**Background**

We are a small firm that builds unmanned helicopters to order, one customer at a time, for survey and power-line inspection teams. Their battery aircraft land after half an hour. They need a petrol-engined, single-rotor helicopter with a 2.6 m main rotor that two people can unload from a van and fly from a field track.

**Goals**

- Carry 10 kg of payload under the mast. Payloads are up to 400 mm long, 300 mm wide and 200 mm tall, and hang on the customers' own frames, which fasten with M5 screws.
- Hover for 3 hours with 4 kg of payload.
- If the engine stops, keep steering for at least 3 minutes during the descent. If control is lost altogether, there must be a second way down.
- Keep the exhaust off the payload.
- Let one person make the aircraft safe to approach by a single action from outside.
- Stow within 3.0 m length, 0.9 m width and 1.0 m height.

**Constraints**

- Take-off mass at most 45 kg; empty mass 27.4 kg.
- Landings at twice the take-off weight, taken by the front or the rear of the landing gear alone.
- Dry-weather use from 0 to 40 °C, in the dust of bare ground.
- 48 V on-board supply, to suit the customers' ground equipment.
- 30 aircraft a year. Building one should cost no more than €30,000, bought units included, and tooling for the whole aircraft no more than €15,000.
- We are a machine shop with sheet-metal work. We cut no gears and have no laminating room.

# The design

## What 45 kg asks of the engine

1. **Power.** At 45 kg the rotor lifts 441 N. Its disc is 5.31 m², so the ideal hover power is 441^1.5 / √(2 × 1.225 × 5.31) = 2.6 kW, or about 4 kW at an assumed 65 % efficiency. Belt losses and the generator bring that to about 4.9 kW. I take a 7 kW fuel-injected flat twin, which leaves some 30 % for climbing, or about 20 % in the thinner air of 40 °C.

2. **Fuel.** At an assumed 0.5 kg/kWh the engine burns 2.45 kg an hour, so 3 hours need 7.4 kg. Two 6.5 litre tanks hold 9.6 kg. They stand on both sides of the frame, centred 40 mm behind the mast, so the balance shifts little as they empty.

3. **Cooling.** A hovering aircraft has no airstream. A fan on the crankshaft fills a folded hood, and two baffles leave the air only the way between the fins.

## From 7,200 to 1,100 rpm without gears

4. **Upright crankshaft.** A level crankshaft would need bevel gears, which we can't cut. An upright one is parallel to the mast and can drive it by belts. The engine hangs 231 mm ahead of the mast and offsets most of the tail's weight; I estimate that the empty aircraft balances about 19 mm behind the mast, which is to be tested.

5. **Two equal belt stages.** One stage with the same 22-tooth pulley would need 143 teeth, a wheel of 363 mm. Two stages of 22 to 56 teeth give 6.48 to 1 with wheels of 141 mm. Both use the same 560 mm belt of 8 mm pitch, which also serves the cost aim. Eccentric rollers tighten them.

6. **Torque.** The engine gives 7,000 / 754 = 9.3 N m. After 6.48 to 1 and 5 % loss, 57 N m reaches the rotor, 62 at peak. Two sprag freewheels of 50 N m each sit in the last pulley, so the rotor can overrun a stopped engine.

7. **Mast.** It is 20 mm 42CrMo4 with an 11 mm bore. At 62 N m the plain tube sees 43 MPa. A cross-hole can raise that fourfold, to about 170 MPa, against some 750 MPa yield for hardened 42CrMo4. The rotor also bends the mast at every turn; fatigue at the hole has to be worked out. Lift goes from the mast's collar through the freewheels and a sleeve into the upper bearing.

## Blades and head from plate, bar and timber

8. **Blades.** Carbon needs laminating. A solid aluminium blade would weigh about 2.5 kg, and its pull would more than double. A plain wooden one has its centre of mass near 42 % of the chord, well behind the pitch axis at 27 %, which invites flutter. I make the nose and root as one 7075 spar and glue a spruce body behind it. The blade weighs an estimated 1.0 kg and pulls 1.0 × 115² × 0.6 = 8 kN.

9. **Head.** With two blades, one spindle carries the pull from side to side, so the hub is spared it. The spindle rocks on an 8 mm pin in bushes 30 mm apart. At 62 N m each bush takes 2.1 kN, which bends the pin to about 260 MPa. The M10 end screws see 8,000 / 58 = 138 MPa. Lift bends the spindle too; that, and the pin's fatigue, I have yet to calculate.

10. **Controls.** Three servos move the swashplate. A blade's pitch moment of 10 N m, an estimate, puts 10 / 0.032 = 312 N on its link. When both links pull together, the two side servos take 312 N each; if they pull opposite ways, the rear servo takes up to 312 × 64 / 55 = 363 N. A 6 N m servo on a 16 mm arm gives 375 N, a thin margin. A stalled servo means lost control, so a stronger one must go in, sized from the pitch moment measured in the whirl test; it adds mass.

## Yaw, and what happens when something fails

11. **Electric tail.** A shaft to the tail needs gears at both ends and fills the boom. An electric propeller needs neither. It must push 57 / 1.698 = 34 N. A 520 mm propeller does that for 0.27 kW ideally, and its motor is rated 1.5 N m at 6,000 rpm, 0.94 kW. In plan it clears the main rotor's circle by 138 mm.

12. **Supply.** A 1.5 kW starter-generator and a 12-cell, 178 Wh battery both feed the 48 V bus. With tail and servos at full load, 1.4 kW, the battery lasts over 7 minutes. Each branch has its own fuse, and each servo its own 24 V converter.

13. **Safety plug.** One plug, reached through a notch in the left cowling, cuts the tail motor, ignition, fuel pump, starter and parachute release. It sits under the rotor disc and leaves the servos live, so a switch on the ground transmitter, locked out in flight, comes first. It stops the engine; once the rotor sensor counts no more turns, the power board cuts the plug's circuits and the servos.

14. **Parachute.** It lies in the free boom, a 56 × 1 mm tube. Its charge shears four rivets, and the tail leaves on a lanyard. The riser is held by an M8 bolt through the front boom clamp.

## Frame, legs and the load beneath

15. **Frame.** A welded frame would have to be straightened before bearing seats were true. Two identical 8 mm plates bolt square to the lower of two 12 mm milled decks; two diagonals stop them swaying.

16. **Landing gear.** At twice the weight on one pair, each leg takes 441 N. A 28 × 1.5 mm leg sees 441 × 204 / 785 = 115 MPa at the knee. The 25 × 1.5 mm cross tube sees at most 441 × 284 / 614 = 204 MPa, against about 240 MPa yield for 6061-T6. The cross tubes leave 275 mm above the ground. At 225 mm, a 200 mm payload would leave 25 mm for its frame and for stones, too little on a field track; much longer legs, splayed as they are, would pass the stowed width of 0.9 m.

17. **Payload and exhaust.** Four corner brackets have tapped M5 eyes; a payload frame has to span the 582 mm between the front and rear ones. The customers must be asked whether theirs do; if not, adapter rails are needed. The tailpipes turn 35° outward, away from the load.

## Making thirty a year

- **Milled or turned:** brackets, decks, pulleys, hub and grips. Sockets are round, and pockets have cutter radii.
- **Laser-cut:** frames, trays, shields and grilles. Edge threads are drilled in jigs.
- **Tube:** legs and rails are only sawn and drilled. The skids and tail guard are bent soft, then aged.
- **Cowling:** two formed ABS halves, 1.8 mm thick.
- **Tanks:** rotomoulded polyethylene, with flutes to stiffen the long walls.
- **Stabiliser:** sintered PA12, with holes to shake out the powder.

## Assembly and service

1. Join frames, boom clamps, braces and beams; add rails, landing gear and tanks.
2. Hang engine, fan, baffles and hood from the lower deck, and lower them in as one unit.
3. Stack shafts, pulleys, belts and mast; close them with the upper deck. The clutch shaft's top bearing finds its own place before its carrier is screwed tight.
4. Fit servos, swashplate and head.
5. Build the tail on the boom and clamp it in.
6. Add boards, hoses and looms. The tail's loom runs under the boom to a pull-apart connector, so the tail can leave.
7. Latch on the cowling, pin the blades, and track them with the turnbuckle pitch links.

Straps and rubber latches open the cowling. Changing a belt means taking off the rotor head and swashplate and lifting the upper deck; I accept that for stiff bearing seats.

## Check against the brief

- **10 kg payload:** met within 45 kg, but only 3.6 kg of fuel then fits, about 1.5 hours. Each kilogram that servos, boom, brake and trigger add takes 1 / 2.45 = 0.4 hours off that.
- **Payload room:** met, 275 mm high; under a 200 mm payload that leaves 75 mm for its frame and for stones.
- **3 hours with 4 kg:** to be tested; the estimate is 4 hours, less the same 0.4 hours for each added kilogram.
- **Take-off mass:** to be tested. With full tanks and 4 kg I estimate 45.0 kg, which leaves no margin, and the stronger servos, stiffer boom, rotor brake and parachute trigger will add to it. So the tanks are filled by weight: 45 kg less the weighed aircraft and its payload.
- **Empty mass 27.4 kg:** missed; I estimate 31.4 kg, still without the stronger servos, stiffer boom, rotor brake and parachute trigger. Battery and parachute account for 2.2 kg of it. Two people unloading it lift 15.7 kg each. Will the buyer accept that? 3 hours with 4 kg allow 45 − 4 − 7.4 = 33.6 kg.
- **Steering after engine failure:** battery time is over 7 minutes; the descent is to be tested.
- **Second way down:** missed if the autopilot fails, since it alone fires the parachute; a separate trigger with its own supply must go in. The rest is to be tested. The boom may bend if the canopy opens far off its axis: weight alone can give 441 × 1,132 / 2,334 = 214 MPa, near yield. The riser's hold doesn't depend on it, but the riser could then reach the rotor, so the boom must be stiffened to suit the opening load.
- **Exhaust:** to be tested. A straight rail between the payload eyes would pass just under the tailpipes' mouths, so such rails must be cranked inward.
- **Single safe action:** missed. The transmitter's switch stops the engine, but the rotor has no brake and runs on, so nobody can approach until it stands still. A brake on the mast has to be worked out: its place, its torque and the heat it takes up.
- **Stowed size:** met, 2.66 × 0.89 × 0.92 m with the blades folded aft.
- **Landings:** to be tested; the legs and cross tubes stay below yield, but the joints and skids are unproven.
- **0 to 40 °C and dust:** to be tested.
- **48 V:** met on board, with 44.4 V nominal and 50.4 V from full cells; whether the ground equipment takes that range is a question for the customers.
- **Cost and tooling:** not costed; bought units, machining and moulds must be priced before release. Equal belts, identical side frames, routed blades and sawn legs serve both.

Blade flutter also needs a whirl test before flight.

The model that follows still has the old servos and boom, and neither a rotor brake nor a separate parachute trigger. All four hold up its release, and so do the costing and the buyer's answer on the empty mass.

design.py (build123d, millimetres) builds the pieces and their assembly, and ends with product, the parts list, where each made piece names the folder of its shop programs. Its other words: bodies: what moves as one, the first standing still; joins: how the copies of a body hold; joints: a tree, each at 0 in the pose drawn; loops: pins that close a linkage; couples: gears, screws, belts and cables; springs: their two ends; cables: drawn only; order: each copy with the way it comes from, and how far; show: about six seconds of the product at work; carries: the load of its use; yearly: how many are made in a year; spec: the ratings, loads, sizes and flows of such a product; drives: what moves each axis; tools: tool points with their payload; balances: it walks, flies, swims or balances. Part 1 of 5:

FILE: design.py
"""Unmanned petrol helicopter with a 2.6 m rotor and an electric tail. x points aft, y to its right; the mast stands on x = y = 0."""
import functools
import math
from bisect import bisect
from contextlib import contextmanager
from itertools import accumulate

from build123d import *


PITCH = {3: 0.5, 4: 0.7, 5: 0.8, 6: 1, 8: 1.25, 10: 1.5}  # metric coarse threads
CORE = {3: 2.5, 4: 3.3, 5: 4.2, 6: 5, 8: 6.8, 10: 8.5}  # their tap drills
CLEAR = {3: 3.4, 4: 4.5, 5: 5.5, 6: 6.6, 8: 8.4, 10: 11}  # their clearance holes
WASHERS, WEDGE_WASHERS = {3: (7, 3.2, 0.5), 4: (9, 4.3, 0.8)}, {6: (10.8, 6.5, 1.8), 10: (16.6, 10.7, 2.5)}  # outside, bore, thickness
LEAD_IN = 0.5  # chamfer on seats, sockets and shaft ends
TUBE_WALL = 1.5
SLIP = 0.1  # play of a tube in its socket
PRESS = 0.02

# ---- Landing gear and lower frame
GEAR_X = (-305, 325)  # planes of the legs
GEAR_MID, GEAR_BASE = sum(GEAR_X) / 2, GEAR_X[1] - GEAR_X[0]
TRACK, SKID_Z = 867, -40  # the skids' axes; STAND lifts the placed aircraft by 50 onto the ground
SKID_D, SKID_FLAT, SKID_R, SKID_TURN, SKID_TIP = 20, 796, 55, 52, 30
LEG_D, LEG_SPLAY = 28, 41
CROSS_D, CROSS_L, CROSS_Z = 25, 370, 238
KNEE_Y = TRACK / 2 - (CROSS_Z - SKID_Z) * math.tan(math.radians(LEG_SPLAY))
LEG_SPAN = (CROSS_Z - SKID_Z) / math.cos(math.radians(LEG_SPLAY))  # skid's axis to the knee
SOCKET_D, LEG_PIN = 32, 14  # the cross screws lie so far from the leg's ends
FOOT_SOLE, FOOT_FLOOR, FOOT_TOP = 6.5, 16, 50  # along the leg, from the skid's axis
FOOT_EARS, FOOT_RIVET, FOOT_BEVEL = (68, 16, 12.5), 27, 7  # ears: length, width, top
KNEE_FLOOR, KNEE_END = 31, 58  # along the leg, from the knee
KNEE_D, KNEE_SLEEVE, KNEE_FACE, KNEE_BOLT_Y = 33, 62, 16.5, 150
LEG_L = LEG_SPAN - FOOT_FLOOR - KNEE_FLOOR
RAIL_D, RAIL_WALL, RAIL_Y, RAIL_Z = 28, 1, 166, 273
RAIL_RIVET, INSERT_L, INSERT_WALL = 78, 88, 1  # from the rail's end; an insert doubles the wall where the rail leaves its bracket
BRACKET_W, BRACKET_FLOOR, BRACKET_FACE, BRACKET_SHELF = 48, 6, 20, 7
# Outward and up from the rail's axis; a third number is the corner's radius
BRACKET_OUTLINE = [(BRACKET_FACE, -18), (BRACKET_FACE, 18), (BRACKET_FACE - 2, 22, 6.5), (BRACKET_FACE - 2, 48, 2), (6, 48, 4), (-19, 16, 4), (-19, BRACKET_SHELF, 6.5), (-70, BRACKET_SHELF, 2),
                   (-70, -31, 6), (-55, -31, 6), (-50, -10, 6.5), (-36, -10, 6.5), (-28, -45, 7), (-5, -45, 7), (1, -24, 6.5)]
PAYLOAD_EYE = (-62, -25)  # tapped M5 in each cheek; the cross tube lies between the cheeks, so a screw reaches 12 deep at most
LUG_POCKET = (4, 17.5, (-20, 9))  # in the bracket's lug, from inboard and above: outer wall, floor, and ends beside the cowling pin
RAIL_L = GEAR_BASE + BRACKET_W - 2 * BRACKET_FLOOR
COWL_PIN, COWL_PIN_D, LATCH_PIVOT_Z, LATCH_T = (16, 39), 10, 9, 4  # from the bracket's middle and the rail's axis
BEAM_W, BEAM_H, BEAM_WALL, TANK_BEAM_WALL, BEAM_L = 30, 20, 2, 1.5, 276
BEAM_Z = RAIL_Z + BRACKET_SHELF
BEAM_SCREWS_Y = (128, 106)
TANK_BEAM_X = (-110, 185)
SERVICE_X, SERVICE_BOX, SERVICE_UP, RAIL_CLAMPS, RAIL_CLAMP_W, RAIL_CLAMP_FACE = 4, (68, 18, 45), 42, 44, 12, 16
LEAD_TIES_X, LEAD_D, WIRE_TIE_X, WIRE_D, WIRE_ANGLE = (-226, -133, -93), 9, 182, 4, 50  # along the left rail, inward and below
COUPLER, COUPLER_X, COUPLER_TIES_X = (24, 72), 38, (55, 78)  # the parachute's lead parts here, in a grey boot

# ---- Main frame
FRAME_Y, FRAME_T = 58, 8  # inner face, thickness
FRAME_MID, FRAME_OUT = FRAME_Y + FRAME_T / 2, FRAME_Y + FRAME_T
FRAME_Z, FRAME_TOP, NOSE_TOP, CHORD, WEB = BEAM_Z + BEAM_H, 500, 400, 9, 7
FRAME_NOSE, FRAME_TAIL, FRAME_BAY = -486, 342, (-300, -165)  # the engine hangs in the bay
BOOM_CLAMP_X = (150, 300)
FRAME_PAIR, EDGE_THREAD = 8, 9.5  # two screws to each cross beam
DECK_SCREWS_X = (-311, -148, -24, 124)
BRACES, BRACE_W, BRACE_PAD = {"Front brace": (-311, 320, 480), "Rear brace": (140, 374, 486)}, 8, (14, 14)  # diagonals from side to side: x, height on the left and on the right
TRAY_SCREWS_X, REAR_SCREWS_X = (-460, -345), (216, 244)
BOX_SCREWS, BOX = [(-478, 350), (-316, 350)], (140, 70, 28)
PUMP_SCREWS = [(0, 340), (0, 450)]
SHEET_T = 3
BATTERY, BATTERY_X = (146, 96, 62), -405
BOARD, BOARD_AT, BOARD_HOLES, BOARD_T, BOARD_UP = (140, 104), (-403, -44), (130, 94), 1.6, 8
BUCKS_X, BUCK_PLUG_Y = (-55, -36, -17, 2, 21), -34  # on the board: right, left and rear servo, autopilot, engine
PLUGS = {"battery": (49.6, 45), "generator": (57.6, 12), "safety": (46.55, 0.15), "tail": (43.7, -16.85), "starter": (41.5, BUCK_PLUG_Y)}  # their middles
PLUG_PEGS = [(PLUGS[plug][0] + side * reach, PLUGS[plug][1] - 3.18) for plug, reach in (("safety", 13.72), ("tail", 10.87)) for side in (-1, 1)]  # Mega-Fit
PILOT, PILOT_AT, PILOT_HOLES, BUFFER = (84, 66, 38), (-402, 50), (100, 50), 15
MODEM, MODEM_AT, MODEM_HOLES = (94, 70, 54), (302, -92), (76, 36)
PITOT_D, PITOT_Z, PITOT_TIP, PITOT_POST_X, PITOT_FEET = 9, 372, -706, -540, 16
TANK, TANK_X, TANK_R, TANK_WALL, TANK_FLUTES = (410, 108, 173), 40, 18, 2, (110, 34, 5)  # 6.5 litres and room for them to swell; flutes: pitch, radius, depth
TANK_NECK = (160, 46, 14, 34)  # place, across, height, opening
KEEL, KEEL_PLAY, DRAIN_D = (30, 66, 12), 1, 13  # two sumps hang between the tank beams and stop the tank fore and aft
KEELS_X = [x - TANK_X + way * ((BEAM_W + KEEL[0]) / 2 + KEEL_PLAY) for x, way in zip(TANK_BEAM_X, (1, -1))]
HEADER = (50, 84)  # diameter, height
TANK_STRAP_X, STRAP_W, STRAP_T = (-38, 92), 25, 1.5
THIN_T, BEND_R, BEND_RELIEF = 1, 1.5, 1.5  # bent sheet
SHIELD_X, SHIELD_Z, SHIELD, SHIELD_FLANGE = -176, 375, (114, 150), (26, 96)  # between silencer and tank: width, height
SHIELD_SCREWS = [(-158, SHIELD_Z + up) for up in (-35, 35)]
CLIP_T, CLIP_W, CLIP_REACH, DECK_CLIPS = 1.2, 10, 8, [(-290, 10), (-160, 10), (30, 5)]  # P-clips over the lower deck's edges: place, bore
CLIP_LEGS, CABLE_HOLE = 2 * CLIP_T + 0.2, 16

# ---- Main drive: two belt stages of 22 to 56 teeth
BELT_PITCH, BELT_W, BELT_BACK, BELT_LAND = 8, 21, 1.9, 0.69  # 8M belt, 560 long
SMALL_TEETH, LARGE_TEETH, PULLEY_FACE, PULLEY_FLANGE = 22, 56, 24, 2
GROOVE_DEPTH, GROOVE_ROOT, GROOVE_FLARE, GROOVE_TIP = 3.6, 2.65, 9, 0.9  # ISO 13050 H8M: depth, root radius, angle of the flanks, tip radius
FLANGE_D, PULLEY_RIM, PULLEY_WEB, PULLEY_HUB = 62, 128, 4, 30
CENTRES = 115.3  # an eccentric roller on the slack span tightens a belt of 559.5 to 561.5
IDLER, IDLER_AT, IDLER_THROW, IDLER_TURN, IDLER_HEX = (80, 22), (12, 72.5), 5, 20, (22, 10)  # as large as the belt's back asks; its place from the small pulley
LAY_X, ENGINE_X = -CENTRES, -2 * CENTRES
STAGE_Z = (520, 552)  # where the teeth begin
DECK_T, UPPER_DECK_Z, SEAT = 12, 585, 9
DECK_Z, DECK_TOP, SEAT_Z = FRAME_TOP + DECK_T, UPPER_DECK_Z + DECK_T, FRAME_TOP + DECK_T - SEAT
PILLARS = [(x, side * y) for x, y in ((-268, 57), (-52, 71), (70, 52)) for side in (-1, 1)]
PILLAR_D, PILLAR_SPIGOT = 16, (11, 2.5)
ENGINE_LUGS, ENGINE_LUG_Z, ENGINE_HUB_Z, ENGINE_HUB_PCD, CYLINDER_Z, ENGINE_FOOT_Z = (100, 68), 452, 466, 30, 415, 380
ENGINE_DOWEL, FIN_D = (9, 2.5), 84  # the standoffs' spigots locate the engine under the deck
CRANKCASE, GENERATOR_PCD, GENERATOR_H, STATOR_FOOT, SPOUT = (90, 96), 50, 40, 16, (13, 58, 135)  # the phases' spout: across, reach, angle
SILENCER_Y, SILENCER_EARS, EXHAUST_Z, THROTTLE_L, THROTTLE_EARS, THROTTLE_BORE = 104, 72, 368, 56, 50, 26
TAILPIPE_SLANT = 35  # outward, away from the payload
FAN_D, FAN_BLADES, FAN_H, FAN_WEB, SHAFT_FLANGE = 102, 12, 31, 3, 5
SHROUD, SHROUD_H, AIR_INLET, DECK_INLET, CORNER_GAP = (124, 324), 47, 80, 92, 0.3
BAFFLE_X, BAFFLE_FLANGE, BAFFLE_INNER, BAFFLE_ROOT, BAFFLE_LIP = FIN_D / 2 + 1, 16, 36, (44, 49), (40, 19)  # where skirt and lip begin beside the crankcase; the lip's angle and length
BAFFLE_RIVETS, PLUG_NOTCH = [(y, ENGINE_LUG_Z + 10) for y in (-130, 0, 130)], 26
DRUM_BORE, DRUM_WALL, DRUM_FLOOR, DRUM_H, DRUM_PCD, DRUM_PILOT, CLUTCH_H = 78, 3, 4, 29, 38, 2, 35  # drum for a standard 78 mm clutch
DRIVER_Z, DRUM_Z, PULLEY_LIP = STAGE_Z[0], STAGE_Z[0] + PULLEY_FACE, 24
SHAFT_D, SHAFT_SHOULDER, SHAFT_SLIP, SHAFT_TOP, CAP_T = 15, 19, 0.02, UPPER_DECK_Z + SEAT - 0.3, 3
CARRIER_D, CARRIER_FLANGE, CARRIER_PCD, CARRIER_FLOAT = 38, (58, 4), 49, 0.5  # the clutch shaft's top bearing finds its own place, and is then screwed tight
KEY, GENERATOR_KEY, MAST_KEY, FREEWHEEL_KEY = (5, 20, 5), (5, 12, 5), (6, 25, 4), (3, 25, 3)  # wide, long, high
KEY_FLOOR, KEY_REACH, SHAFT_THREAD = SHAFT_D / 2 - 3, SHAFT_D / 2 + 2.3, 13  # DIN 6885
KEY_Z = {"Layshaft": (535, 564), "Clutch shaft": (559,)}
MAST_D, MAST_BORE, MAST_COLLAR, MAST_TOP, MAST_SLIP = 20, 11, 26, 808, 0.04
FREEWHEEL, FREEWHEEL_Z, MAST_SHIM = (20, 47, 14), STAGE_Z[1] + PULLEY_FACE - PULLEY_HUB, (28, 20, 1)  # CSK 20 PP, keyed in both rings
FREEWHEEL_SEAT = FREEWHEEL[1] - 3 * PRESS  # still tight when the pulley is 60 degrees warmer
MAST_KEY_Z, MAST_KEY_FLOOR, FREEWHEEL_KEY_FLOOR = FREEWHEEL_Z + FREEWHEEL[2], MAST_D / 2 - 2.5, FREEWHEEL[1] / 2 - 1.5
TOWER_D, TOWER_FLANGE, TOWER_PCD, TOWER_SPIGOT, TOWER_BEARING_Z, TOWER_LIP = 52, (76, 5), 63, 50, 636, 4
SENSOR_Z, SENSOR_ANGLE, MAGNET_BAND = 618, 135, 32
BEARINGS = {6004: (20, 42, 12), 6002: (15, 32, 9), 6902: (15, 28, 7), 6808: (40, 52, 7)}
SEAT_D = {number: sizes[1] - PRESS / 2 for number, sizes in BEARINGS.items()}  # M7 seats of the outer rings

# ---- Swashplate and servos
SWASH_Z, LINK_R, HORN_R, HORN_W, HORN_T = 714, 32, 55, 12, 8
SWASH_BALL, SWASH_BODY, SWASH_BEARING_Z, SWASH_FOOT = (35, 29, 16, 12), 43, -20, -22  # GE 20: outside, sphere, inner and outer width
SNAP_RINGS, SNAP_T, SNAP_GROOVE, SNAP_EDGE = {"shaft": (43.1, 38.5), "bore": (54.3, 49.7)}, 1.5, 1.6, 1.9  # SW 40 and SB 52, outside and inside, trap the bearing between the swash rings
BALL_W, BALL_D, EYE_D, EYE_W, ROD_END_NECK, ROD_END_H = 11, 9.5, 14, 5, 12, 24  # M4 rod end with a wide ball
LINK_D, LINK_END = 7, ROD_END_NECK + 2  # a lock nut lies between
SERVO_Z, SERVO_ARM, SERVO_CASE, SERVO_EARS, SERVO_FEET = 622, 16, (66, 30, 56), (76, 17), 48
SERVO_FACE, SERVO_BRACKET_T, SERVO_ANGLES = 25, 10, (-90, 90, 0)  # ball to the ears
SCISSOR_ARM, SCISSOR_LINK, SCISSOR_W, SCISSOR_T, SCISSOR_LINK_T, SHOULDER = 46, 53, 32, 5.8, 8, 6
SCISSOR_BUSH = (7, 5, 5)
POST_SCREWS_X, POST_T = (-86, -68), 12

# ---- Rotor head and blades
HUB_Z, ROTOR_R, AZIMUTH, TEETER = 824, 1300, -96.5, 2.4
HUB_HALF, HUB_H, NECK_HALF, NECK_FOOT, HUB_SLIT, MAST_BOLTS_Z = 24, 34, 19, 758, 2, (778, 792)
DAMPER, SPINDLE_MID, TEETER_PIN, TEETER_BUSH = (26, 8), 17.5, 8, (10, 8, 8)
GRIP_ROOT, GRIP_BEARING_X, SPINDLE_END, FORK_X, BLADE_PIN_X = 26.5, 75, 92, 104, 152
THRUST, SHIM_T, GRIP_CAP = (28, 9), 1, (26, 4)  # 51102
GRIP_HALF, FORK_GAP, CHEEK_T = 19, 29, 7
GRIP_PROFILE = [(33, GRIP_ROOT), (55, 90), (55, 102), (50, 132), (50, BLADE_PIN_X + GRIP_HALF)]  # diameter, radius on the rotor
ARM_SCREWS_X, ARM_H, ARM_FOOT, ARM_SEAT = (54, 67), 16, 10, GRIP_HALF - 2  # the arm's foot lies in a groove
BLADE_ROOT_T, BLADE_ROOT_R, BLADE_NECK_X, BUSH_D, BUSH_FLANGE, BLADE_PIN_D = 17, 22, 174, 14, 26, 10
BLADE_PLAY = 0.06  # of the bushed root in its fork, until the pin's nut draws the cheeks onto it
# Blade sections: radius, chord, thickness, pitch, droop; the axis lies at 27 % of the chord, here an aluminium spar with a spruce body
BLADE_ROWS = [(212, 62, 17, 10, 1), (290, 104, 14, 12, 1), (1270, 78, 9.5, 3, -7), (ROTOR_R, 58, 4.5, 3, -7)]
# The spar is one piece with the root. It carries the pull of 8 kN, and as the blade's nose it brings the centre of mass onto the pitch axis
SPAR_EDGE, SPAR_LAP, LAP_Z = [(180, 32), (250, 5), (400, -9), (ROTOR_R + 5, -7)], 6, (3, -5.5)  # its rear edge in plan; the ledge that the body is rebated onto, and its height at both ends of the long taper
TRAILING_EDGE, LAG_RANGE = 1.2, [-134, 118]  # the blades fold until they meet their grips

# ---- Tail
BOOM_D, BOOM_WALL, BOOM_Z, BOOM_X = 56, 1, 357, (138, 1440)
BOOM_CLAMP_T, BOOM_CLAMP_SCREWS, BOOM_PINCH = 16, (-36, -14), (38, 12)
BAND_X, BAND_W, BAND_SCREW_Y, STAB_TAB = (1165, 1305, 1385), 14, 39, 8
STAB_ROWS = [(46, 1302, 128, 11), (258, 1400, 98, 8), (270, 1422, 70, 4)]  # from the boom's axis, leading edge, chord, thickness
STAB_HOLLOW, STAB_WALL = (76, 250), 1.5
PLUG_RIVET_X, TONGUE, TONGUE_END, SLEEVE_L = 1399, (10, 46), 1530, 43
FERRULE_L, FERRULE_BORE, FERRULE_COLLAR, FERRULE_SLOT, FERRULE_MOUTH = 62, 50, 8, 6, 2.5  # bonded into the boom's end
PLUG_L, PLUG_BORE, PLUG_FLOOR, PLUG_PLAY, LANYARD_HOLE = 60, 46, 3, 0.06, (4.5, 14)
CONNECTOR, CONNECTOR_X, CONNECTOR_SCREWS, TRUSS_TIES = (44, 12, 12), 1488, 28, (0.16, 0.43, 0.7)  # the ties' places along the lower chord
TAIL_AT, TRUSS_T, TRUSS_BOLT_X, TAIL_MOTOR, TAIL_PCD, TAIL_PROP_D, PROP_HUB = (1698, 430), 12, 1468, (56, 28), 30, 520, (34, 12, 18)  # hub: across, thick, between its screws
GUARD_D, GUARD_AT, GUARD_RAKE, GUARD_L, GUARD_R, GUARD_TURN, GUARD_TIP = 16, (1506, -68, 362), 34, 378, 60, 84, 42
GUARD_SOCKET, GUARD_BOLTS, GUARD_SCREW = (-6, 29), [(1494, 369), (1518, 347)], 16  # along the guard; x, z; along the guard
ANTENNA_X, ANTENNA_UP, ANTENNA, ESC_X, ESC_SCREWS, CHUTE_X, BOOM_TIES_X = 802, 38, (38, 12), 892, 92, (165, 965), (470, 752, 972, 1100, 1285)
CHUTE_SCREWS = [(884, 40), (900, 24)]  # place, angle above the left side
SLEEVE_TIE_X, ANCHOR_BOSS = 1425, (18, 12)  # the riser's bolt passes through the front boom clamp
LOOM_D, LOOM_ANGLE = 10, 24  # the loom lies so many degrees left of the boom's underside

# ---- Cowling: two halves that meet on y = 0, formed ABS here
COWL_WALL, COWL_FOOT, COWL_GAP = 1.8, 296, 0.3
COWL_REAR, COWL_RAKE, COWL_SHOULDER = 338, 12, 622  # rear edge at its foot, its lean, and where that ends
# Waterlines of the plain shell: height, reach of the nose ahead of the mast, half width, fullness
COWL_ROWS = [(286, 588, 186, 5.2), (350, 581, 186, 5.2), (428, 564, 186, 5), (506, 531, 185, 4.7), (560, 496, 178, 4.5), (600, 456, 166, 4.3), (640, 394, 143, 4.1),
             (668, 322, 112, 3.8), (684, 250, 78, 3.4), (691, 160, 52, 2.8), (693, 50, 30, 2)]
COWL_CROWN = [(0, 0), (95, 0), (135, 4), (192, 25), (240, 28), (346, 44)]  # x, drop of the crown behind the mast
COWL_TAPER = 0.14  # share by which the shoulders draw in toward the rear edge
GRILLE_AT, GRILLE_SLOPE, GRILLE_L, GRILLE_H, GRILLE_Y, GRILLE_T, GRILLE_LAP = (23, 472), 10.8, 462, 66, 221, 1, 10
GRILLE_RIVETS = [(56 * (k - 3.5), v) for k in range(8) for v in (-28, 28)] + [(u, 0) for u in (-225, 225)]
GRILLE_SLOTS, GRILLE_SLOT = 23, (10, 21, 18)  # width, height, pitch
# Raised panels: outline (x, z), corner radius, rise, width of the blend
SKIRT = ([(-516, 353), (-238, 353), (-238, 240), (208, 240), (172, 366), (-516, 366)], 6, 15, 14)
BEAD = ([(-546, 312), (-414, 312), (-414, 323), (-546, 323)], 5, 15, 13)
CHEEK = ([(-270, 402), (-170, 406), (-62, 430), (-58, 530), (-92, 632), (-226, 638), (-270, 540)], 42, 35, 30)
BLISTER = (232, 406, 48, 25, 14)  # x, z, half length, half height, rise
NOSE_RIDGE = (20, 396, 9)  # half width, top, rise
COLLAR, MAST_HOLE = (84, 8), 144  # radius, rise
NOSE_STRAP, CROWN_STRAP, SEAM_STRAP, SEAM_SCREWS = (-558, 447, 14), (-185, 691, 90), (28, 114, 4), 96  # x, z, tilt of the pad
PAD_DRAFT = 0.02
NOTCH = (-20, 172, 49, 12)  # middle, length, height, radius
PIN_HOLES, STRAP_SLEEVE, LATCH_SLEEVE = (11, 13), (6, 4.2), (7, 5.2)  # the rear hole leaves room for the shell to grow; steel sleeves take the screws' pull off the rubber
NOSE_HOLES = [(PITOT_Z, 22), (COWL_FOOT, 44)]  # height, diameter

MAX = (Align.CENTER, Align.CENTER, Align.MAX)
MIN = (Align.CENTER, Align.CENTER, Align.MIN)
UP, DOWN, AFT, FORE, RIGHT, LEFT = (0, 0, 1), (0, 0, -1), (1, 0, 0), (-1, 0, 0), (0, 1, 0), (0, -1, 0)
SIDES = (-1, 1)


def sin(degrees):
    return math.sin(math.radians(degrees))


def cos(degrees):
    return math.cos(math.radians(degrees))


def facing(point, way):
    """A place on a face whose z points out of the work."""
    return Location(Plane(point, z_dir=way))


def bore(d, depth, places, lead_in=0):
    with Locations(*places):
        Cylinder(d / 2, depth, align=MAX, mode=Mode.SUBTRACT)
        if lead_in:
            Cone(d / 2, d / 2 + lead_in, lead_in, align=MAX, mode=Mode.SUBTRACT)


def tapped(d, depth, places):
    """A blind thread with its drilled core."""
    bore(d, depth, places)
    bore(CORE[d], depth + 2 * PITCH[d], places)


def rod(d, length, places, mode=Mode.ADD):
    with Locations(*places):
        Cylinder(d / 2, length, align=MIN, mode=mode)


def block(low, high, mode=Mode.ADD):
    with Locations(tuple((a + b) / 2 for a, b in zip(low, high))):
        Box(*(abs(b - a) for a, b in zip(low, high)), mode=mode)


def outline(corners, radius=0, plane=Plane.XY):
    """A sketch through corners; a third number is that corner's own radius."""
    with BuildSketch() as sketch:
        Polygon(*(c[:2] for c in corners), align=None)
        for c in corners:
            if r := c[2] if len(c) > 2 else radius:
                fillet(sketch.vertices().sort_by_distance((*c[:2], 0))[0], r)
    face = sketch.sketch.face()
    return plane * (face if face.normal_at().Z > 0 else -face)


def inset(corners, by):
    """An anticlockwise outline, moved inward."""
    out = []
    for p, q, r in zip(corners[-1:] + corners, corners, corners[1:] + corners[:1]):
        u, v = (Vector(q) - Vector(p)).normalized(), (Vector(r) - Vector(q)).normalized()
        w = Vector(-u.Y - v.Y, u.X + v.X) * (by / (1 + u.dot(v)))
        out.append((q[0] + w.X, q[1] + w.Y))
    return out


def both_sides(half):
    return half + [(c[0], -c[1], *c[2:]) for c in half[::-1]]


def turn(outer, inner=()):
    """Revolves about z: outer and inner are (diameter, z) with z rising."""
    inner = list(inner) or [(0, outer[0][1]), (0, outer[-1][1])]
    revolve(outline([(d / 2, z) for d, z in [*outer, *inner[::-1]]], plane=Plane.XZ), Axis.Z)


def ring(outer, inner, z0, z1):
    turn([(outer, z0), (outer, z1)], [(inner, z0), (inner, z1)])


def polar(radius, count, z, way=UP, start=45):
    return [facing((radius * cos(start + 360 * k / count), radius * sin(start + 360 * k / count), z), way) for k in range(count)]


def grid(x, y, z, way=UP, at=(0, 0)):
    return [facing((at[0] + i * x / 2, at[1] + j * y / 2, z), way) for i in SIDES for j in SIDES]


def radial(radius, z, angles):
    return [facing((radius * cos(a), radius * sin(a), z), (cos(a), sin(a), 0)) for a in angles]


def keyway(key, floor, z):
    """A closed keyway on the +x side of a shaft."""
    with BuildSketch(Plane.YZ.offset(floor)) as way:
        with Locations((0, z)):
            SlotOverall(key[1], key[0], rotation=90)
    extrude(way.sketch, key[2], mode=Mode.SUBTRACT)


def lattice(corners, rim, ribs, bosses, radius=4, web=WEB):
    """A plate's sketch with its windows cut out between rim, ribs and bosses."""
    shape, plain = outline(corners), [c[:2] for c in corners]
    with BuildSketch() as windows:
        add(shape)
        for lines, width in ((zip(plain, plain[1:] + plain[:1]), 2 * rim), (ribs, web)):
            for a, b in lines:
                SlotArc(Edge.make_line(a, b), width + 2 * radius, mode=Mode.SUBTRACT)
        for places, r in bosses:
            with Locations(*places):
                Circle(r + radius, mode=Mode.SUBTRACT)
    return shape - [Face(face.outer_wire().offset_2d(radius)) for face in windows.faces() if face.area > 30]


def on_circle(sketch, radius):
    """The corners where a sketch's other lines meet its circle about the origin."""
    return [v for v in sketch.vertices() if abs(math.hypot(v.X, v.Y) - radius) < 0.01 and abs(v.Y) > 0.01]


def at_z(points, z, way=UP):
    return [facing((x, y, z), way) for x, y in points]


def make_tube(d, length, holes=(), wall=TUBE_WALL):
    """Along z; holes: diameter, place, angles round the tube."""
    with BuildPart() as tube:
        ring(d, d - 2 * wall, 0, length)
        for size, z, angles in holes:
            bore(size, wall + 3, radial(d / 2 + 1, z, angles))
    return tube.part


def bent_tube(d, corners, radius):
    """Sweeps a tube through corners in the xz plane."""
    with BuildLine(Plane.XZ) as path:
        FilletPolyline(*corners, radius=radius)
    with BuildSketch(Plane(path.line @ 0, z_dir=path.line % 0)) as section:
        Circle(d / 2)
        Circle(d / 2 - TUBE_WALL, mode=Mode.SUBTRACT)
    sweep(section.sketch, path.line)


# ================================================================ Cowling
def ease(t):
    t = min(max(t, 0), 1)
    return t * t * (3 - 2 * t)


def outside(x, z, corners, radius):
    """How far a point lies outside an outline that is grown by a radius."""
    best, inside = math.inf, False
    for (a, b), (c, d) in zip(corners, corners[1:] + corners[:1]):
        t = min(max(((x - a) * (c - a) + (z - b) * (d - b)) / ((c - a) ** 2 + (d - b) ** 2), 0), 1)
        best = min(best, math.hypot(x - a - t * (c - a), z - b - t * (d - b)))
        inside ^= (b > z) != (d > z) and x < a + (z - b) * (c - a) / (d - b)
    return (-best if inside else best) - radius


def through(rows, run, s):
    """The row at s, on curves that pass through the given rows (at the places in run) and never overshoot them."""
    steps = [b - a for a, b in zip(run, run[1:])]
    rates = [[(v - u) / h for u, v in zip(a, b)] for a, b, h in zip(rows, rows[1:], steps)]
    slopes = [rates[0], *([2 * p * q / (p + q) if p * q > 0 else 0 for p, q in zip(a, b)] for a, b in zip(rates, rates[1:])), rates[-1]]
    k = min(max(bisect(run, s) - 1, 0), len(steps) - 1)
    t, h = (s - run[k]) / steps[k], steps[k]
    return [(1 + 2 * t) * (1 - t) ** 2 * a + t * (1 - t) ** 2 * h * p + t * t * (3 - 2 * t) * b + t * t * (t - 1) * h * q for a, b, p, q in zip(rows[k], rows[k + 1], slopes[k], slopes[k + 1])]


COWL_PANELS = [(inset(corners, radius), radius, rise, blend) for corners, radius, rise, blend in (SKIRT, BEAD, CHEEK)]
GRILLE_PLANE = Plane((GRILLE_AT[0], -GRILLE_Y, GRILLE_AT[1]), x_dir=(cos(GRILLE_SLOPE), 0, sin(GRILLE_SLOPE)), z_dir=LEFT)
STRAP_PLANES = [Plane((x, 0, z), x_dir=(sin(tilt), 0, cos(tilt)), z_dir=(-cos(tilt), 0, sin(tilt))) for x, z, tilt in (NOSE_STRAP, CROWN_STRAP)]
COWL_PINS = [(GEAR_X[0] + COWL_PIN[0], RAIL_Z + COWL_PIN[1]), (GEAR_X[1] - COWL_PIN[0], RAIL_Z + COWL_PIN[1])]
COWL_SIDE = RAIL_Y + BRACKET_FACE


def cowl_point(x, y, z):
    """A point of the plain shell, moved out by the panels, the duct, the ridge, the pads and the collar that lie there."""
    skirt, bead, cheek = (rise * ease(1 - outside(x, z, corners, radius) / blend) for corners, radius, rise, blend in COWL_PANELS)
    blister = BLISTER[4] * ease((1.05 - math.hypot((x - BLISTER[0]) / BLISTER[2], (z - BLISTER[1]) / BLISTER[3])) / 0.8)
    latch_pad = (COWL_SIDE - y) * ease((x - GEAR_X[0] + 70) / 40) * ease((360 - z) / 20)
    wide = y + latch_pad + math.hypot(skirt, bead, cheek * (1 - 0.5 * ease((z - 530) / 120)), blister) * ease(y / 50)
    along, across, _ = GRILLE_PLANE.to_local_coords(Vector(x, 0, z))
    ends = (GRILLE_H / 2 - GRILLE_L / 2, GRILLE_L / 2 - 22)
    duct = outside(along, across, [(ends[0], -12), (ends[1], -12), (ends[1], 12), (ends[0], 12)], GRILLE_H / 2 - 2)
    wide += (GRILLE_Y - wide) * ease(1 - duct / 22)
    point = Vector(x, -wide - COWL_GAP * (1 - ease(y / 50)), z)
    if x < -500:
        point -= Vector(NOSE_RIDGE[2] * ease((NOSE_RIDGE[0] + 12 - y) / 20) * ease((NOSE_RIDGE[1] - z) / 26), 0, 0)
    if z > 650:
        point += Vector(0, 0, COLLAR[1] * ease((COLLAR[0] + 20 - math.hypot(x, y)) / 24))
    for pad in STRAP_PLANES:
        u, v, w = pad.to_local_coords(point)
        if abs(w) < 40:
            point -= pad.z_dir * (w - PAD_DRAFT * (SEAM_SCREWS / 2 - abs(v))) * ease((SEAM_STRAP[0] / 2 + 44 - abs(u)) / 38) * ease((SEAM_STRAP[1] / 2 + 36 - abs(v)) / 32)
    return point


def faired(points):
    return [points[0], *((p + q * 4 + r) / 6 for p, q, r in zip(points, points[1:], points[2:])), points[-1]]


@functools.cache
def cowl_ribs(nose=52, aft=24, low=24, high=50):
    """Ribs from the lower edge to the crown, fanned round the mast ahead of it: those of the outer face, and of the inner."""
    run = [0, *accumulate(math.hypot(b[0] - a[0], 0.45 * (b[1] - a[1]), b[2] - a[2]) for a, b in zip(COWL_ROWS, COWL_ROWS[1:]))]
    levels = [5 * k for k in range(low)] + [5 * low + (run[-1] - 5 * low) * (k / high - 0.07 * sin(360 * k / high)) for k in range(high + 1)]
    lines = []
    for s in levels:
        z, reach, half, full = through(COWL_ROWS, run, s)
        fine = [(-reach * (1 - (k / 300) ** 2) ** (1 / full), half * k / 300) for k in range(299)] + [(-reach * f, half * math.sqrt(1 - f ** full)) for f in (0.1, 0.05, 0)]
        way, line = [0, *accumulate(map(math.dist, fine, fine[1:]))], []
        for j in range(nose + 1):
            t = way[-1] * (0.7 + 0.3 * j / nose) * j / nose
            k = min(bisect(way, t) - 1, len(fine) - 2)
            line.append(cowl_point(*(p + (q - p) * (t - way[k]) / (way[k + 1] - way[k]) for p, q in zip(fine[k], fine[k + 1])), z))
        for j in range(1, aft + 1):
            x = COWL_CROWN[-1][0] * j / aft
            drop = through(COWL_CROWN, [c[0] for c in COWL_CROWN], x)[1] * ease((z - 480) / 200)
            taper = 1 - COWL_TAPER * ease((x - 60) / 260) * ease((z - 500) / 70) * ease((690 - z) / 70)
            line.append(cowl_point(x, half * taper - COWL_ROWS[-1][2] * ease(x / 50) * ease((z - 668) / 25) ** 2, z - drop))
        lines.append(faired(line))
    ribs = [faired(rib) for rib in zip(*lines)]
    m, n = len(ribs) - 1, len(ribs[0]) - 1

    def inward(i, j):
        along = ribs[min(i + 1, m)][j] - ribs[i - 1][j] if i else Vector(LEFT)
        across = Vector(RIGHT) if j == n and i > nose else ribs[i][min(j + 1, n)] - ribs[i][max(j - 1, 0)]
        return across.cross(along).normalized()

    return ribs, [[p + inward(i, j) * COWL_WALL for j, p in enumerate(rib)] for i, rib in enumerate(ribs)]


def lofted(ribs):
    return Shell.make_loft([Wire([Edge.make_spline(rib, parameters=list(range(len(rib))))]) for rib in ribs]).face()


def cowl_rear(z):
    return COWL_REAR - (min(z, COWL_SHOULDER) - COWL_FOOT) * math.tan(math.radians(COWL_RAKE))


def cowl_holes():
    """Place, diameter: for the grille's rivets, the two pins and the straps' nuts."""
    return ([(GRILLE_PLANE.location * Pos(u, v), 3.3) for u, v in GRILLE_RIVETS] + [(facing((x, -COWL_SIDE, z), LEFT), d) for (x, z), d in zip(COWL_PINS, PIN_HOLES)]
            + [(facing(pad.origin + Vector(0, -SEAM_SCREWS / 2, 0), pad.z_dir), 8) for pad in STRAP_PLANES])


@functools.cache
def make_cowl_left():
    outer, inner = map(lofted, cowl_ribs())
    rims = [Face.make_surface_from_curves(a, b) for a, b in zip(outer.edges(), inner.edges())]
    with BuildPart() as cowl:
        add(Solid(Shell([outer, inner, *rims])).fix())
        with BuildSketch(Plane.XZ.offset(-10)):
            Polygon((-620, COWL_FOOT), *((cowl_rear(z), z) for z in (COWL_FOOT, COWL_SHOULDER, 720)), (-620, 720), align=None)
            with Locations((NOTCH[0], COWL_FOOT)):
                RectangleRounded(NOTCH[1], 2 * NOTCH[2], NOTCH[3], mode=Mode.SUBTRACT)
            with Locations(Location(GRILLE_AT, GRILLE_SLOPE)):
                SlotOverall(GRILLE_L - 2 * GRILLE_LAP, GRILLE_H - 2 * GRILLE_LAP, mode=Mode.SUBTRACT)
        extrude(amount=260, mode=Mode.INTERSECT)
        cutters = [Solid.make_cylinder(d / 2, 12, Plane(place).offset(-6)) for place, d in cowl_holes()]
        cutters.append(Solid.make_cylinder(MAST_HOLE / 2, 60, Plane.XY.offset(670)))
        cutters += [Solid.make_cylinder(d / 2, 60, Plane((-620, 0, z), z_dir=AFT)) for z, d in NOSE_HOLES]
        add(cutters, mode=Mode.SUBTRACT)
    return cowl.part


def make_cowl_right():
    with BuildPart() as cowl:
        add(make_cowl_left().solid().mirror(Plane.XZ))
    return cowl.part


def make_grille():
    with BuildPart() as grille:
        with BuildSketch():
            RectangleRounded(GRILLE_L, GRILLE_H, 26)
            with GridLocations(GRILLE_SLOT[2], GRILLE_SLOT[1] + 3, GRILLE_SLOTS, 2):
                SlotOverall(GRILLE_SLOT[1], GRILLE_SLOT[0], rotation=90, mode=Mode.SUBTRACT)
            with Locations(*GRILLE_RIVETS):
                Circle(3.3 / 2, mode=Mode.SUBTRACT)
        extrude(amount=GRILLE_T)
    return grille.part


def make_seam_strap():
    with BuildPart() as strap:
        with BuildSketch():
            RectangleRounded(*SEAM_STRAP[:2], 8)
            with GridLocations(0, SEAM_SCREWS, 1, 2):
                Circle(STRAP_SLEEVE[0] / 2, mode=Mode.SUBTRACT)
        extrude(amount=SEAM_STRAP[2])
    return strap.part


def make_strap_plate():
    half = SEAM_STRAP[0] / 2
    with BuildPart() as plate:
        extrude(outline([(-half, -8, 2), (half, -8, 2), (half - 3, 9, 6), (3 - half, 9, 6)]), GRILLE_T)
        bore(CLEAR[4], GRILLE_T, [(0, 0, GRILLE_T)])
    return plate.part


def make_latch():
    """A rubber draw latch: it turns on its screw, and its eye is pulled over the cowling pin by the tab."""
    x, y = COWL_PIN[0], COWL_PIN[1] - LATCH_PIVOT_Z
    with BuildPart() as latch:
        with BuildSketch():
            SlotArc(Edge.make_line((0, 0), (x, y)), 13)
            SlotArc(Edge.make_three_point_arc((x, y), (3, y + 9), (-2, y + 22)), 10)
            with Locations((0, 0), (x, y)):
                Circle(9)
            Circle(LATCH_SLEEVE[0] / 2, mode=Mode.SUBTRACT)
            with Locations((x, y)):
                Circle(3.5, mode=Mode.SUBTRACT)
        extrude(amount=LATCH_T / 2, both=True)
    return latch.part


PIN_PROFILE = [(4, -10), (5, -9.5), (5, 0), (COWL_PIN_D, 0), (COWL_PIN_D, 15), (7, 18)]
PIN_GROOVES = [(3.8, -2, 0), (7, 2, 2 + LATCH_T)]  # the thread's relief, and the neck for the latch


def make_cowl_pin():
    with BuildPart() as pin:
        turn(PIN_PROFILE)
        for d, low, high in PIN_GROOVES:
            add(Pos(0, 0, low) * make_ring(COWL_PIN_D + 2, d, high - low), mode=Mode.SUBTRACT)
        bore(3.2, COWL_PIN_D, radial(COWL_PIN_D / 2, 11, [0]))  # for a tommy bar
    return pin.part


# ================================================================ Landing gear
def make_skid():
    lead = SKID_R * math.tan(math.radians(SKID_TURN / 2))
    corner = SKID_FLAT / 2 + lead
    tip = (corner + (lead + SKID_TIP) * cos(SKID_TURN), (lead + SKID_TIP) * sin(SKID_TURN))
    way = Vector(0, -sin(LEG_SPLAY), cos(LEG_SPLAY))
    with BuildPart() as skid:
        bent_tube(SKID_D, [(-tip[0], tip[1]), (-corner, 0), (corner, 0), tip], SKID_R)
        bore(3.3, 5, [facing(way * (SKID_D / 2 + 1) + Vector(i * GEAR_BASE / 2 + j * FOOT_RIVET, 0, 0), way) for i in SIDES for j in SIDES])
    return skid.part


def make_foot():
    length, width, top = FOOT_EARS
    with BuildPart() as foot:
        with BuildSketch() as ears:
            Circle(SOCKET_D / 2)
            RectangleRounded(length, width, 4)
            fillet(on_circle(ears, SOCKET_D / 2), 6.5)
        extrude(Pos(0, 0, FOOT_SOLE) * ears.sketch, top - FOOT_SOLE)
        rod(SOCKET_D, FOOT_TOP - FOOT_SOLE, [(0, 0, FOOT_SOLE)])
        for side in SIDES:
            y = side * SOCKET_D / 2
            extrude(outline([(y - side * (FOOT_BEVEL + 1), FOOT_SOLE - 1), (y + side, FOOT_SOLE - 1), (y + side, FOOT_SOLE + FOOT_BEVEL + 1)], plane=Plane.YZ), length / 2, both=True, mode=Mode.SUBTRACT)
        Cylinder(SKID_D / 2, length + 2, rotation=(0, 90, 0), mode=Mode.SUBTRACT)
        bore(LEG_D + SLIP, FOOT_TOP - FOOT_FLOOR, [(0, 0, FOOT_TOP)], LEAD_IN)
        bore(3.3, top, [(side * FOOT_RIVET, 0, top) for side in SIDES])
        bore(CLEAR[4], SOCKET_D + 2, radial(SOCKET_D / 2 + 1, FOOT_FLOOR + LEG_PIN, [0]))
    return foot.part


def make_leg():
    return make_tube(LEG_D, LEG_L, [(CLEAR[4], z, (0, 180)) for z in (LEG_PIN, LEG_L - LEG_PIN)])


def make_knee():
    """x points outward and y up; the cross tube's bore runs on and opens in the slanted face."""
    leg, out = Vector(sin(LEG_SPLAY), -cos(LEG_SPLAY)), Vector(cos(LEG_SPLAY), sin(LEG_SPLAY))
    with BuildPart() as knee:
        rod(KNEE_D, 2 * KNEE_SLEEVE, [Location(Plane((-KNEE_SLEEVE, 0, 0), x_dir=RIGHT, z_dir=AFT))])
        rod(SOCKET_D, KNEE_END, [Location(Plane((0, 0, 0), x_dir=-out, z_dir=leg))])
        fillet(knee.edges().filter_by(GeomType.BSPLINE), 4.5)
        split(bisect_by=Plane(out * KNEE_FACE, z_dir=out), keep=Keep.BOTTOM)
        bore(CROSS_D + SLIP, 2 * KNEE_SLEEVE, [facing((-KNEE_SLEEVE, 0, 0), FORE)])
        bore(LEG_D + SLIP, KNEE_END - KNEE_FLOOR, [facing(leg * KNEE_END, leg)])
        bore(CLEAR[4], KNEE_D + 2, [leg * (KNEE_FLOOR + LEG_PIN) + Vector(0, 0, KNEE_D / 2 + 1)])
        bore(CLEAR[6], KNEE_D + 2, [(KNEE_BOLT_Y - KNEE_Y, 0, KNEE_D / 2 + 1)])
    return knee.part


def make_cross_tube():
    return make_tube(CROSS_D, CROSS_L, [(CLEAR[6], CROSS_L / 2 + side * KNEE_BOLT_Y, (0, 180)) for side in SIDES])


def make_rail():
    return make_tube(RAIL_D, RAIL_L, [(3.3, z, [0]) for z in (RAIL_RIVET, RAIL_L - RAIL_RIVET)], RAIL_WALL)


INSERT_D = RAIL_D - 2 * RAIL_WALL - 0.3
INSERT_PROFILE = [(INSERT_D, 0), (INSERT_D, INSERT_L - LEAD_IN), (INSERT_D - 2 * LEAD_IN, INSERT_L)]
INSERT_INSIDE = [(INSERT_D - 2 * INSERT_WALL, z) for z in (0, INSERT_L)]


def make_rail_insert():
    with BuildPart() as insert:
        turn(INSERT_PROFILE, INSERT_INSIDE)
        bore(3.3, INSERT_WALL + 3, radial(INSERT_D / 2 + 1, RAIL_RIVET, [0]))
    return insert.part


def make_corner_bracket(hand):
    """x points outward and y up from the rail's axis; the rail enters from the side of hand."""
    knee_top = CROSS_Z + KNEE_D / 2 - RAIL_Z
    with BuildPart() as bracket:
        extrude(outline(BRACKET_OUTLINE), BRACKET_W / 2, both=True)
        block((-80, -60, -KNEE_D / 2 - SLIP), (30, knee_top, KNEE_D / 2 + SLIP), Mode.SUBTRACT)
        wall, floor, ends = LUG_POCKET
        extrude(outline([(x, hand * z) for x, z in ((-40, ends[0]), (BRACKET_FACE - 2 - wall, ends[0]), (BRACKET_FACE - 2 - wall, ends[1]), (-40, ends[1]))], 6.5, Plane.XZ.offset(-floor)), 40, dir=RIGHT, mode=Mode.SUBTRACT)
        bore(RAIL_D + SLIP, BRACKET_W - BRACKET_FLOOR, [facing((0, 0, hand * BRACKET_W / 2), (0, 0, hand))], LEAD_IN)
        bore(CLEAR[6], BRACKET_W, at_z([(KNEE_BOLT_Y - RAIL_Y, CROSS_Z - RAIL_Z)], BRACKET_W / 2))
        bore(5, BRACKET_W, at_z([PAYLOAD_EYE], BRACKET_W / 2))
        tapped(5, 11.5, [facing((y - RAIL_Y, BRACKET_SHELF, 0), RIGHT) for y in BEAM_SCREWS_Y])
        tapped(5, 11.5, [facing((BRACKET_FACE - 2, COWL_PIN[1], hand * COWL_PIN[0]), AFT)])
        bore(5, 14, [facing((BRACKET_FACE, LATCH_PIVOT_Z, 0), AFT)])
    return bracket.part


def make_beam(shelves):
    """Along y. The screws' heads lie inside it, and are reached through the opposite wall."""
    wall = BEAM_WALL if shelves else TANK_BEAM_WALL
    with BuildPart() as beam:
        with BuildSketch(Plane.XZ):
            Rectangle(BEAM_W, BEAM_H)
            Rectangle(BEAM_W - 2 * wall, BEAM_H - 2 * wall, mode=Mode.SUBTRACT)
        extrude(amount=BEAM_L / 2, both=True)
        bore(CLEAR[4], wall, grid(2 * FRAME_PAIR, 2 * FRAME_MID, BEAM_H / 2))
        bore(8.5, wall, grid(2 * FRAME_PAIR, 2 * FRAME_MID, -BEAM_H / 2, DOWN))
        if shelves:
            spots = [(0, side * y) for y in BEAM_SCREWS_Y for side in SIDES]
            bore(CLEAR[5], wall, at_z(spots, -BEAM_H / 2, DOWN))
            bore(10.5, wall, at_z(spots, BEAM_H / 2))
    return beam.part


def make_rail_clamp():
    """x points outward and y up from the rail's axis; slit below."""
    r = RAIL_D / 2 + 4
    with BuildPart() as clamp:
        with BuildSketch() as profile:
            Circle(r)
            add(outline([(RAIL_CLAMP_FACE - 6, 0), (RAIL_CLAMP_FACE, 0), (RAIL_CLAMP_FACE, SERVICE_UP + 8, 2), (RAIL_CLAMP_FACE - 6, SERVICE_UP + 8, 2)]))
            add(outline([(-9, 0), (-9, -r - 9, 3), (7, -r - 9, 3), (7, 0)]))
            fillet(on_circle(profile, r), 3.2)
            Circle(RAIL_D / 2, mode=Mode.SUBTRACT)
            Rectangle(HUB_SLIT, 2 * r, align=(Align.CENTER, Align.MAX), mode=Mode.SUBTRACT)
        extrude(amount=RAIL_CLAMP_W / 2, both=True)
        bore(4, 6, [facing((RAIL_CLAMP_FACE, SERVICE_UP, 0), AFT)])
        bore(CLEAR[4], 7, [facing((7, -r - 4, 0), AFT)])
        bore(4, 9, [facing((-9, -r - 4, 0), FORE)])
    return clamp.part


# ================================================================ Frame
BEAM_SCREWS_X = [x + side * FRAME_PAIR for x in GEAR_X + TANK_BEAM_X for side in SIDES]
CLAMP_HOLES = [(x, BOOM_Z + z) for x in BOOM_CLAMP_X for z in BOOM_CLAMP_SCREWS]
BRACE_HOLES = [(x, z) for x, *heights in BRACES.values() for z in heights]


def make_side_frame():
    """Lies in x and z of the aircraft; left and right are alike."""
    (bay_0, bay_1), (post_0, post_1), foot, top, step = FRAME_BAY, BOOM_CLAMP_X, FRAME_Z, FRAME_TOP, FRAME_BAY[0] - 22
    shape = [(FRAME_NOSE, foot, 3), (FRAME_TAIL, foot, 3), (post_1 + 12, NOSE_TOP, 30), (post_1 - 30, top, 10), (bay_1, top, 2), (bay_1, foot + 22, 20), (bay_0, foot + 22, 20), (bay_0, top, 2),
             (step, top, 2), (step, NOSE_TOP, 6), (FRAME_NOSE, NOSE_TOP, 6)]
    ribs = [((FRAME_NOSE, foot), (step, NOSE_TOP)), ((step + 4, foot), (step + 4, top)), ((bay_1, top), (0, foot)), ((0, foot), (0, top)), ((0, foot), (post_0, top)), ((post_0, foot), (post_0, top)),
            ((post_0, top), (post_1, foot + 30)), ((post_1, foot), (post_1, NOSE_TOP)), ((bay_0 - 10, foot + 12), (bay_1 + 10, foot + 12))]
    edge_holes = [(x, top, 1) for x in DECK_SCREWS_X + REAR_SCREWS_X] + [(x, NOSE_TOP, 1) for x in TRAY_SCREWS_X] + [(x, foot, -1) for x in [*TRAY_SCREWS_X, *BEAM_SCREWS_X]]
    with BuildPart() as frame:
        extrude(lattice(shape, CHORD, ribs, [([(x, z - 7 * way) for x, z, way in edge_holes], 8), (BOX_SCREWS + PUMP_SCREWS + CLAMP_HOLES, 8), (SHIELD_SCREWS + BRACE_HOLES, 7)], 5), FRAME_T / 2, both=True)
        tapped(4, EDGE_THREAD, [facing((x, z, 0), (0, way, 0)) for x, z, way in edge_holes])
        bore(4, FRAME_T, at_z(BOX_SCREWS + PUMP_SCREWS + SHIELD_SCREWS, FRAME_T / 2))
        bore(CLEAR[4], FRAME_T, at_z(CLAMP_HOLES + BRACE_HOLES, FRAME_T / 2))
    return frame.part


def make_brace(name):
    """Lies in y and z of the aircraft, and keeps the side frames from swaying under the rotor."""
    (_, low, high), (long, wide) = BRACES[name], BRACE_PAD
    with BuildPart() as brace:
        with BuildSketch():
            SlotArc(Edge.make_line((BRACE_W - FRAME_Y, low), (FRAME_Y - BRACE_W, high)), BRACE_W)
            with Locations((long / 2 - FRAME_Y, low), (FRAME_Y - long / 2, high)):
                RectangleRounded(long, wide, 2)
        extrude(amount=FRAME_T / 2, both=True)
        tapped(4, EDGE_THREAD, [facing((side * FRAME_Y, z, 0), (side, 0, 0)) for side, z in zip(SIDES, (low, high))])
    return brace.part

def make_heat_shield():
    """Reaches out along x; its flange rises along z, against the side frame's inner face."""
    (width, height), (reach, length), t = SHIELD, SHIELD_FLANGE, THIN_T
    with BuildPart() as shield:
        extrude(outline([(0, 0, BEND_R + t), (width, 0), (width, t), (t, t, BEND_R), (t, reach), (0, reach)], plane=Plane.XZ), length / 2, both=True)
        extrude(outline(both_sides([(FRAME_T + 5, height / 2), (width, height / 2)]), 6), t)
        bore(CLEAR[4], t, [facing((0, z - SHIELD_Z, x - SHIELD_X), FORE) for x, z in SHIELD_SCREWS])
    return shield.part


def frame_screws(xs):
    return [(x, side * FRAME_MID) for x in xs for side in SIDES]


def spots(places):
    return [(place.position.X, place.position.Y) for place in places]


def make_nose_tray():
    with BuildPart() as tray:
        with BuildSketch():
            add(outline(both_sides([(PITOT_POST_X - 12, 18, 6), (FRAME_NOSE, FRAME_OUT + 2, 20), (GEAR_X[0] - BEAM_W / 2 - 4, FRAME_OUT + 2, 6)])))
            with Locations((BATTERY_X, 0)):
                with GridLocations(0, BATTERY[1] + 3, 1, 2):
                    SlotOverall(STRAP_W + 5, 3, mode=Mode.SUBTRACT)
                with GridLocations(84, 0, 2, 1):
                    RectangleRounded(44, 72, 10, mode=Mode.SUBTRACT)
            with Locations(*frame_screws(TRAY_SCREWS_X), *((PITOT_POST_X, side * PITOT_FEET / 2) for side in SIDES)):
                Circle(CLEAR[4] / 2, mode=Mode.SUBTRACT)
        extrude(amount=SHEET_T)
    return tray.part


def make_nose_shelf():
    with BuildPart() as shelf:
        with BuildSketch():
            add(outline(both_sides([(FRAME_NOSE + 10, 98, 10), (FRAME_BAY[0] - 30, 98, 10)])))
            for (x, y), (length, width) in ((BOARD_AT, (96, 80)), (PILOT_AT, (72, 60))):
                with Locations((x, y)):
                    RectangleRounded(length, width, 10, mode=Mode.SUBTRACT)
        extrude(amount=SHEET_T)
        bore(CLEAR[4], SHEET_T, at_z(frame_screws(TRAY_SCREWS_X), SHEET_T) + grid(*PILOT_HOLES, SHEET_T, at=PILOT_AT))
        bore(3, SHEET_T, grid(*BOARD_HOLES, SHEET_T, at=BOARD_AT))
    return shelf.part


def make_rear_shelf():
    front, step, rear, left = REAR_SCREWS_X[0] - 10, MODEM_AT[0] - MODEM[0] / 2 - 2, MODEM_AT[0] + MODEM[0] / 2 - 2, MODEM_AT[1] - MODEM[1] / 2 + 2
    with BuildPart() as shelf:
        with BuildSketch():
            add(outline([(front, FRAME_OUT + 2), (front, -FRAME_OUT - 2), (step, -FRAME_OUT - 2), (step, left), (rear, left), (rear, -50), (step + 10, FRAME_OUT + 2)], 6))
            add(outline([(front + 14, 48), (front + 14, -48), (rear - 34, -44), (step - 2, 48)], 8), mode=Mode.SUBTRACT)
        extrude(amount=SHEET_T)
        bore(CLEAR[4], SHEET_T, at_z(frame_screws(REAR_SCREWS_X), SHEET_T) + grid(*MODEM_HOLES, SHEET_T, at=MODEM_AT))
    return shelf.part


def make_pitot_post():
    up = PITOT_Z - FRAME_Z
    with BuildPart() as post:
        extrude(outline([(-14, 0), (14, 0), (14, 14, 3), (5, 24, 10), (5, up - 16, 10), (9, up - 8, 6), (9, up + 12, 4), (-9, up + 12, 4), (-9, up - 8, 6), (-5, up - 16, 10), (-5, 24, 10), (-14, 14, 3)]), 5, both=True)
        bore(PITOT_D + SLIP, 10, [(0, up, 5)])
        bore(4, 10, [facing((0, up + 12, 0), RIGHT)])
        tapped(4, EDGE_THREAD, [facing((side * PITOT_FEET / 2, 0, 0), LEFT) for side in SIDES])
    return post.part


def tank_body(inward):
    """The tank's outside, or with inward its inside; flutes stiffen the long walls."""
    (length, width, height), (pitch, radius, depth), (neck_x, neck_d, neck_h, _) = TANK, TANK_FLUTES, TANK_NECK
    with BuildPart() as body:
        with Locations((0, 0, height / 2)):
            Box(length - 2 * inward, width - 2 * inward, height - 2 * inward)
        fillet(body.edges(), TANK_R - inward)
        rod(2 * (radius + inward), height, [(k * pitch, side * (width / 2 + radius - depth), 0) for k in (-1, 0, 1) for side in SIDES], Mode.SUBTRACT)
        rod(neck_d - 2 * inward, neck_h + 10 - inward, [(neck_x, 0, height - 10)])
        fillet(body.edges().sort_by(Axis.Z)[-1], 5 - inward)
        fillet(body.edges().filter_by(GeomType.CIRCLE).filter_by(lambda e: e.is_closed).sort_by(Axis.Z)[0], 3 + inward)
        with BuildPart(mode=Mode.PRIVATE) as keel:
            Box(KEEL[0] - 2 * inward, KEEL[1] - 2 * inward, 2 * (KEEL[2] - inward))
            fillet(keel.edges(), 5 - inward)
        with Locations(*((x, 0, 0) for x in KEELS_X)):
            add(keel.part)
        fillet([e for wire in body.faces().filter_by(Plane.XY).sort_by(SortBy.AREA)[-2:].sort_by(Axis.Z)[0].inner_wires() for e in wire.edges()], 1 + inward)
    return body.part


def make_tank():
    with BuildPart() as tank:
        add(tank_body(0))
        add(tank_body(TANK_WALL), mode=Mode.SUBTRACT)
        bore(TANK_NECK[3], 5, [(TANK_NECK[0], 0, TANK[2] + TANK_NECK[2])])
        bore(DRAIN_D, 5, [facing((KEELS_X[1], 0, -KEEL[2]), DOWN)])
    return tank.part


# ================================================================ Main drive
LUGS = [(ENGINE_X + i * ENGINE_LUGS[0] / 2, j * ENGINE_LUGS[1] / 2) for i in SIDES for j in SIDES]
SERVO_FRAMES = [Plane((HORN_R * cos(a), HORN_R * sin(a), SERVO_Z), x_dir=(-sin(a), cos(a), 0), z_dir=(cos(a), sin(a), 0)).location for a in SERVO_ANGLES]
SERVO_SCREWS = spots(frame * Pos(side * SERVO_FEET / 2, 0, SERVO_FACE - SERVO_BRACKET_T / 2) for frame in SERVO_FRAMES for side in SIDES)
POST_SCREWS = [(x, SCISSOR_W / 2 - POST_T / 2) for x in POST_SCREWS_X]
MAST_AT, LAY_AT, ENGINE_AT = (0, 0), (LAY_X, 0), (ENGINE_X, 0)
IDLER_SCREWS = [(x + IDLER_AT[0] - IDLER_THROW * cos(IDLER_TURN), IDLER_AT[1] - IDLER_THROW * sin(IDLER_TURN)) for x in (ENGINE_X, LAY_X)]
DECK_EDGE = FRAME_OUT + 2


def seat(number, at, z, way, through):
    """A bearing's seat in a deck, and the hole behind it that clears the inner ring."""
    bore(SEAT_D[number], SEAT, at_z([at], z, way), LEAD_IN)
    bore(through, DECK_T, at_z([at], z, way))


def make_lower_deck():
    edge, (ear_x, ear_y), clips = DECK_EDGE, PILLARS[3], [x for x, _ in DECK_CLIPS]
    shape = both_sides([(FRAME_BAY[0] - 22, edge, 6), (ear_x - 26, edge, 10), (ear_x - 12, ear_y + 11, 10), (ear_x + 12, ear_y + 11, 10), (ear_x + 26, edge, 10), (DECK_SCREWS_X[-1] + 9, edge, 6)])
    ribs = [(hub, p) for hub in (MAST_AT, LAY_AT) for p in PILLARS[2:4]] + [(MAST_AT, p) for p in PILLARS[4:]] + [(MAST_AT, ENGINE_AT)] + [(ENGINE_AT, p) for p in LUGS]
    ribs += [(p, (x, math.copysign(FRAME_MID, p[1]))) for p, x in zip(LUGS, (DECK_SCREWS_X[0],) * 2 + (DECK_SCREWS_X[1],) * 2)] + [(LAY_AT, p) for p in frame_screws(DECK_SCREWS_X[1:2])] + list(zip(LUGS[:2], PILLARS))
    with BuildPart() as deck:
        extrude(lattice(shape, CHORD - 1, ribs, [([MAST_AT], 27), ([LAY_AT], 22), ([ENGINE_AT], DECK_INLET / 2 + 5), (PILLARS + LUGS, 10), (frame_screws([*DECK_SCREWS_X, *clips]), 7)], web=WEB - 2), DECK_T)
        seat(6004, MAST_AT, DECK_T, UP, 35)
        seat(6002, LAY_AT, DECK_T, UP, 27)
        bore(DECK_INLET, DECK_T, at_z([ENGINE_AT], DECK_T))
        bore(4, DECK_T, at_z(frame_screws(clips), DECK_T))
        bore(CLEAR[4], DECK_T, at_z(frame_screws(DECK_SCREWS_X), DECK_T))
        bore(CLEAR[6], DECK_T, at_z(LUGS, DECK_T))
        bore(11, 6, at_z(LUGS, DECK_T))
        bore(ENGINE_DOWEL[0], ENGINE_DOWEL[1] + 0.5, at_z(LUGS, 0, DOWN))
        bore(6, DECK_T, at_z(PILLARS, DECK_T))
        bore(PILLAR_SPIGOT[0], PILLAR_SPIGOT[1] + 0.5, at_z(PILLARS, DECK_T))
    return deck.part
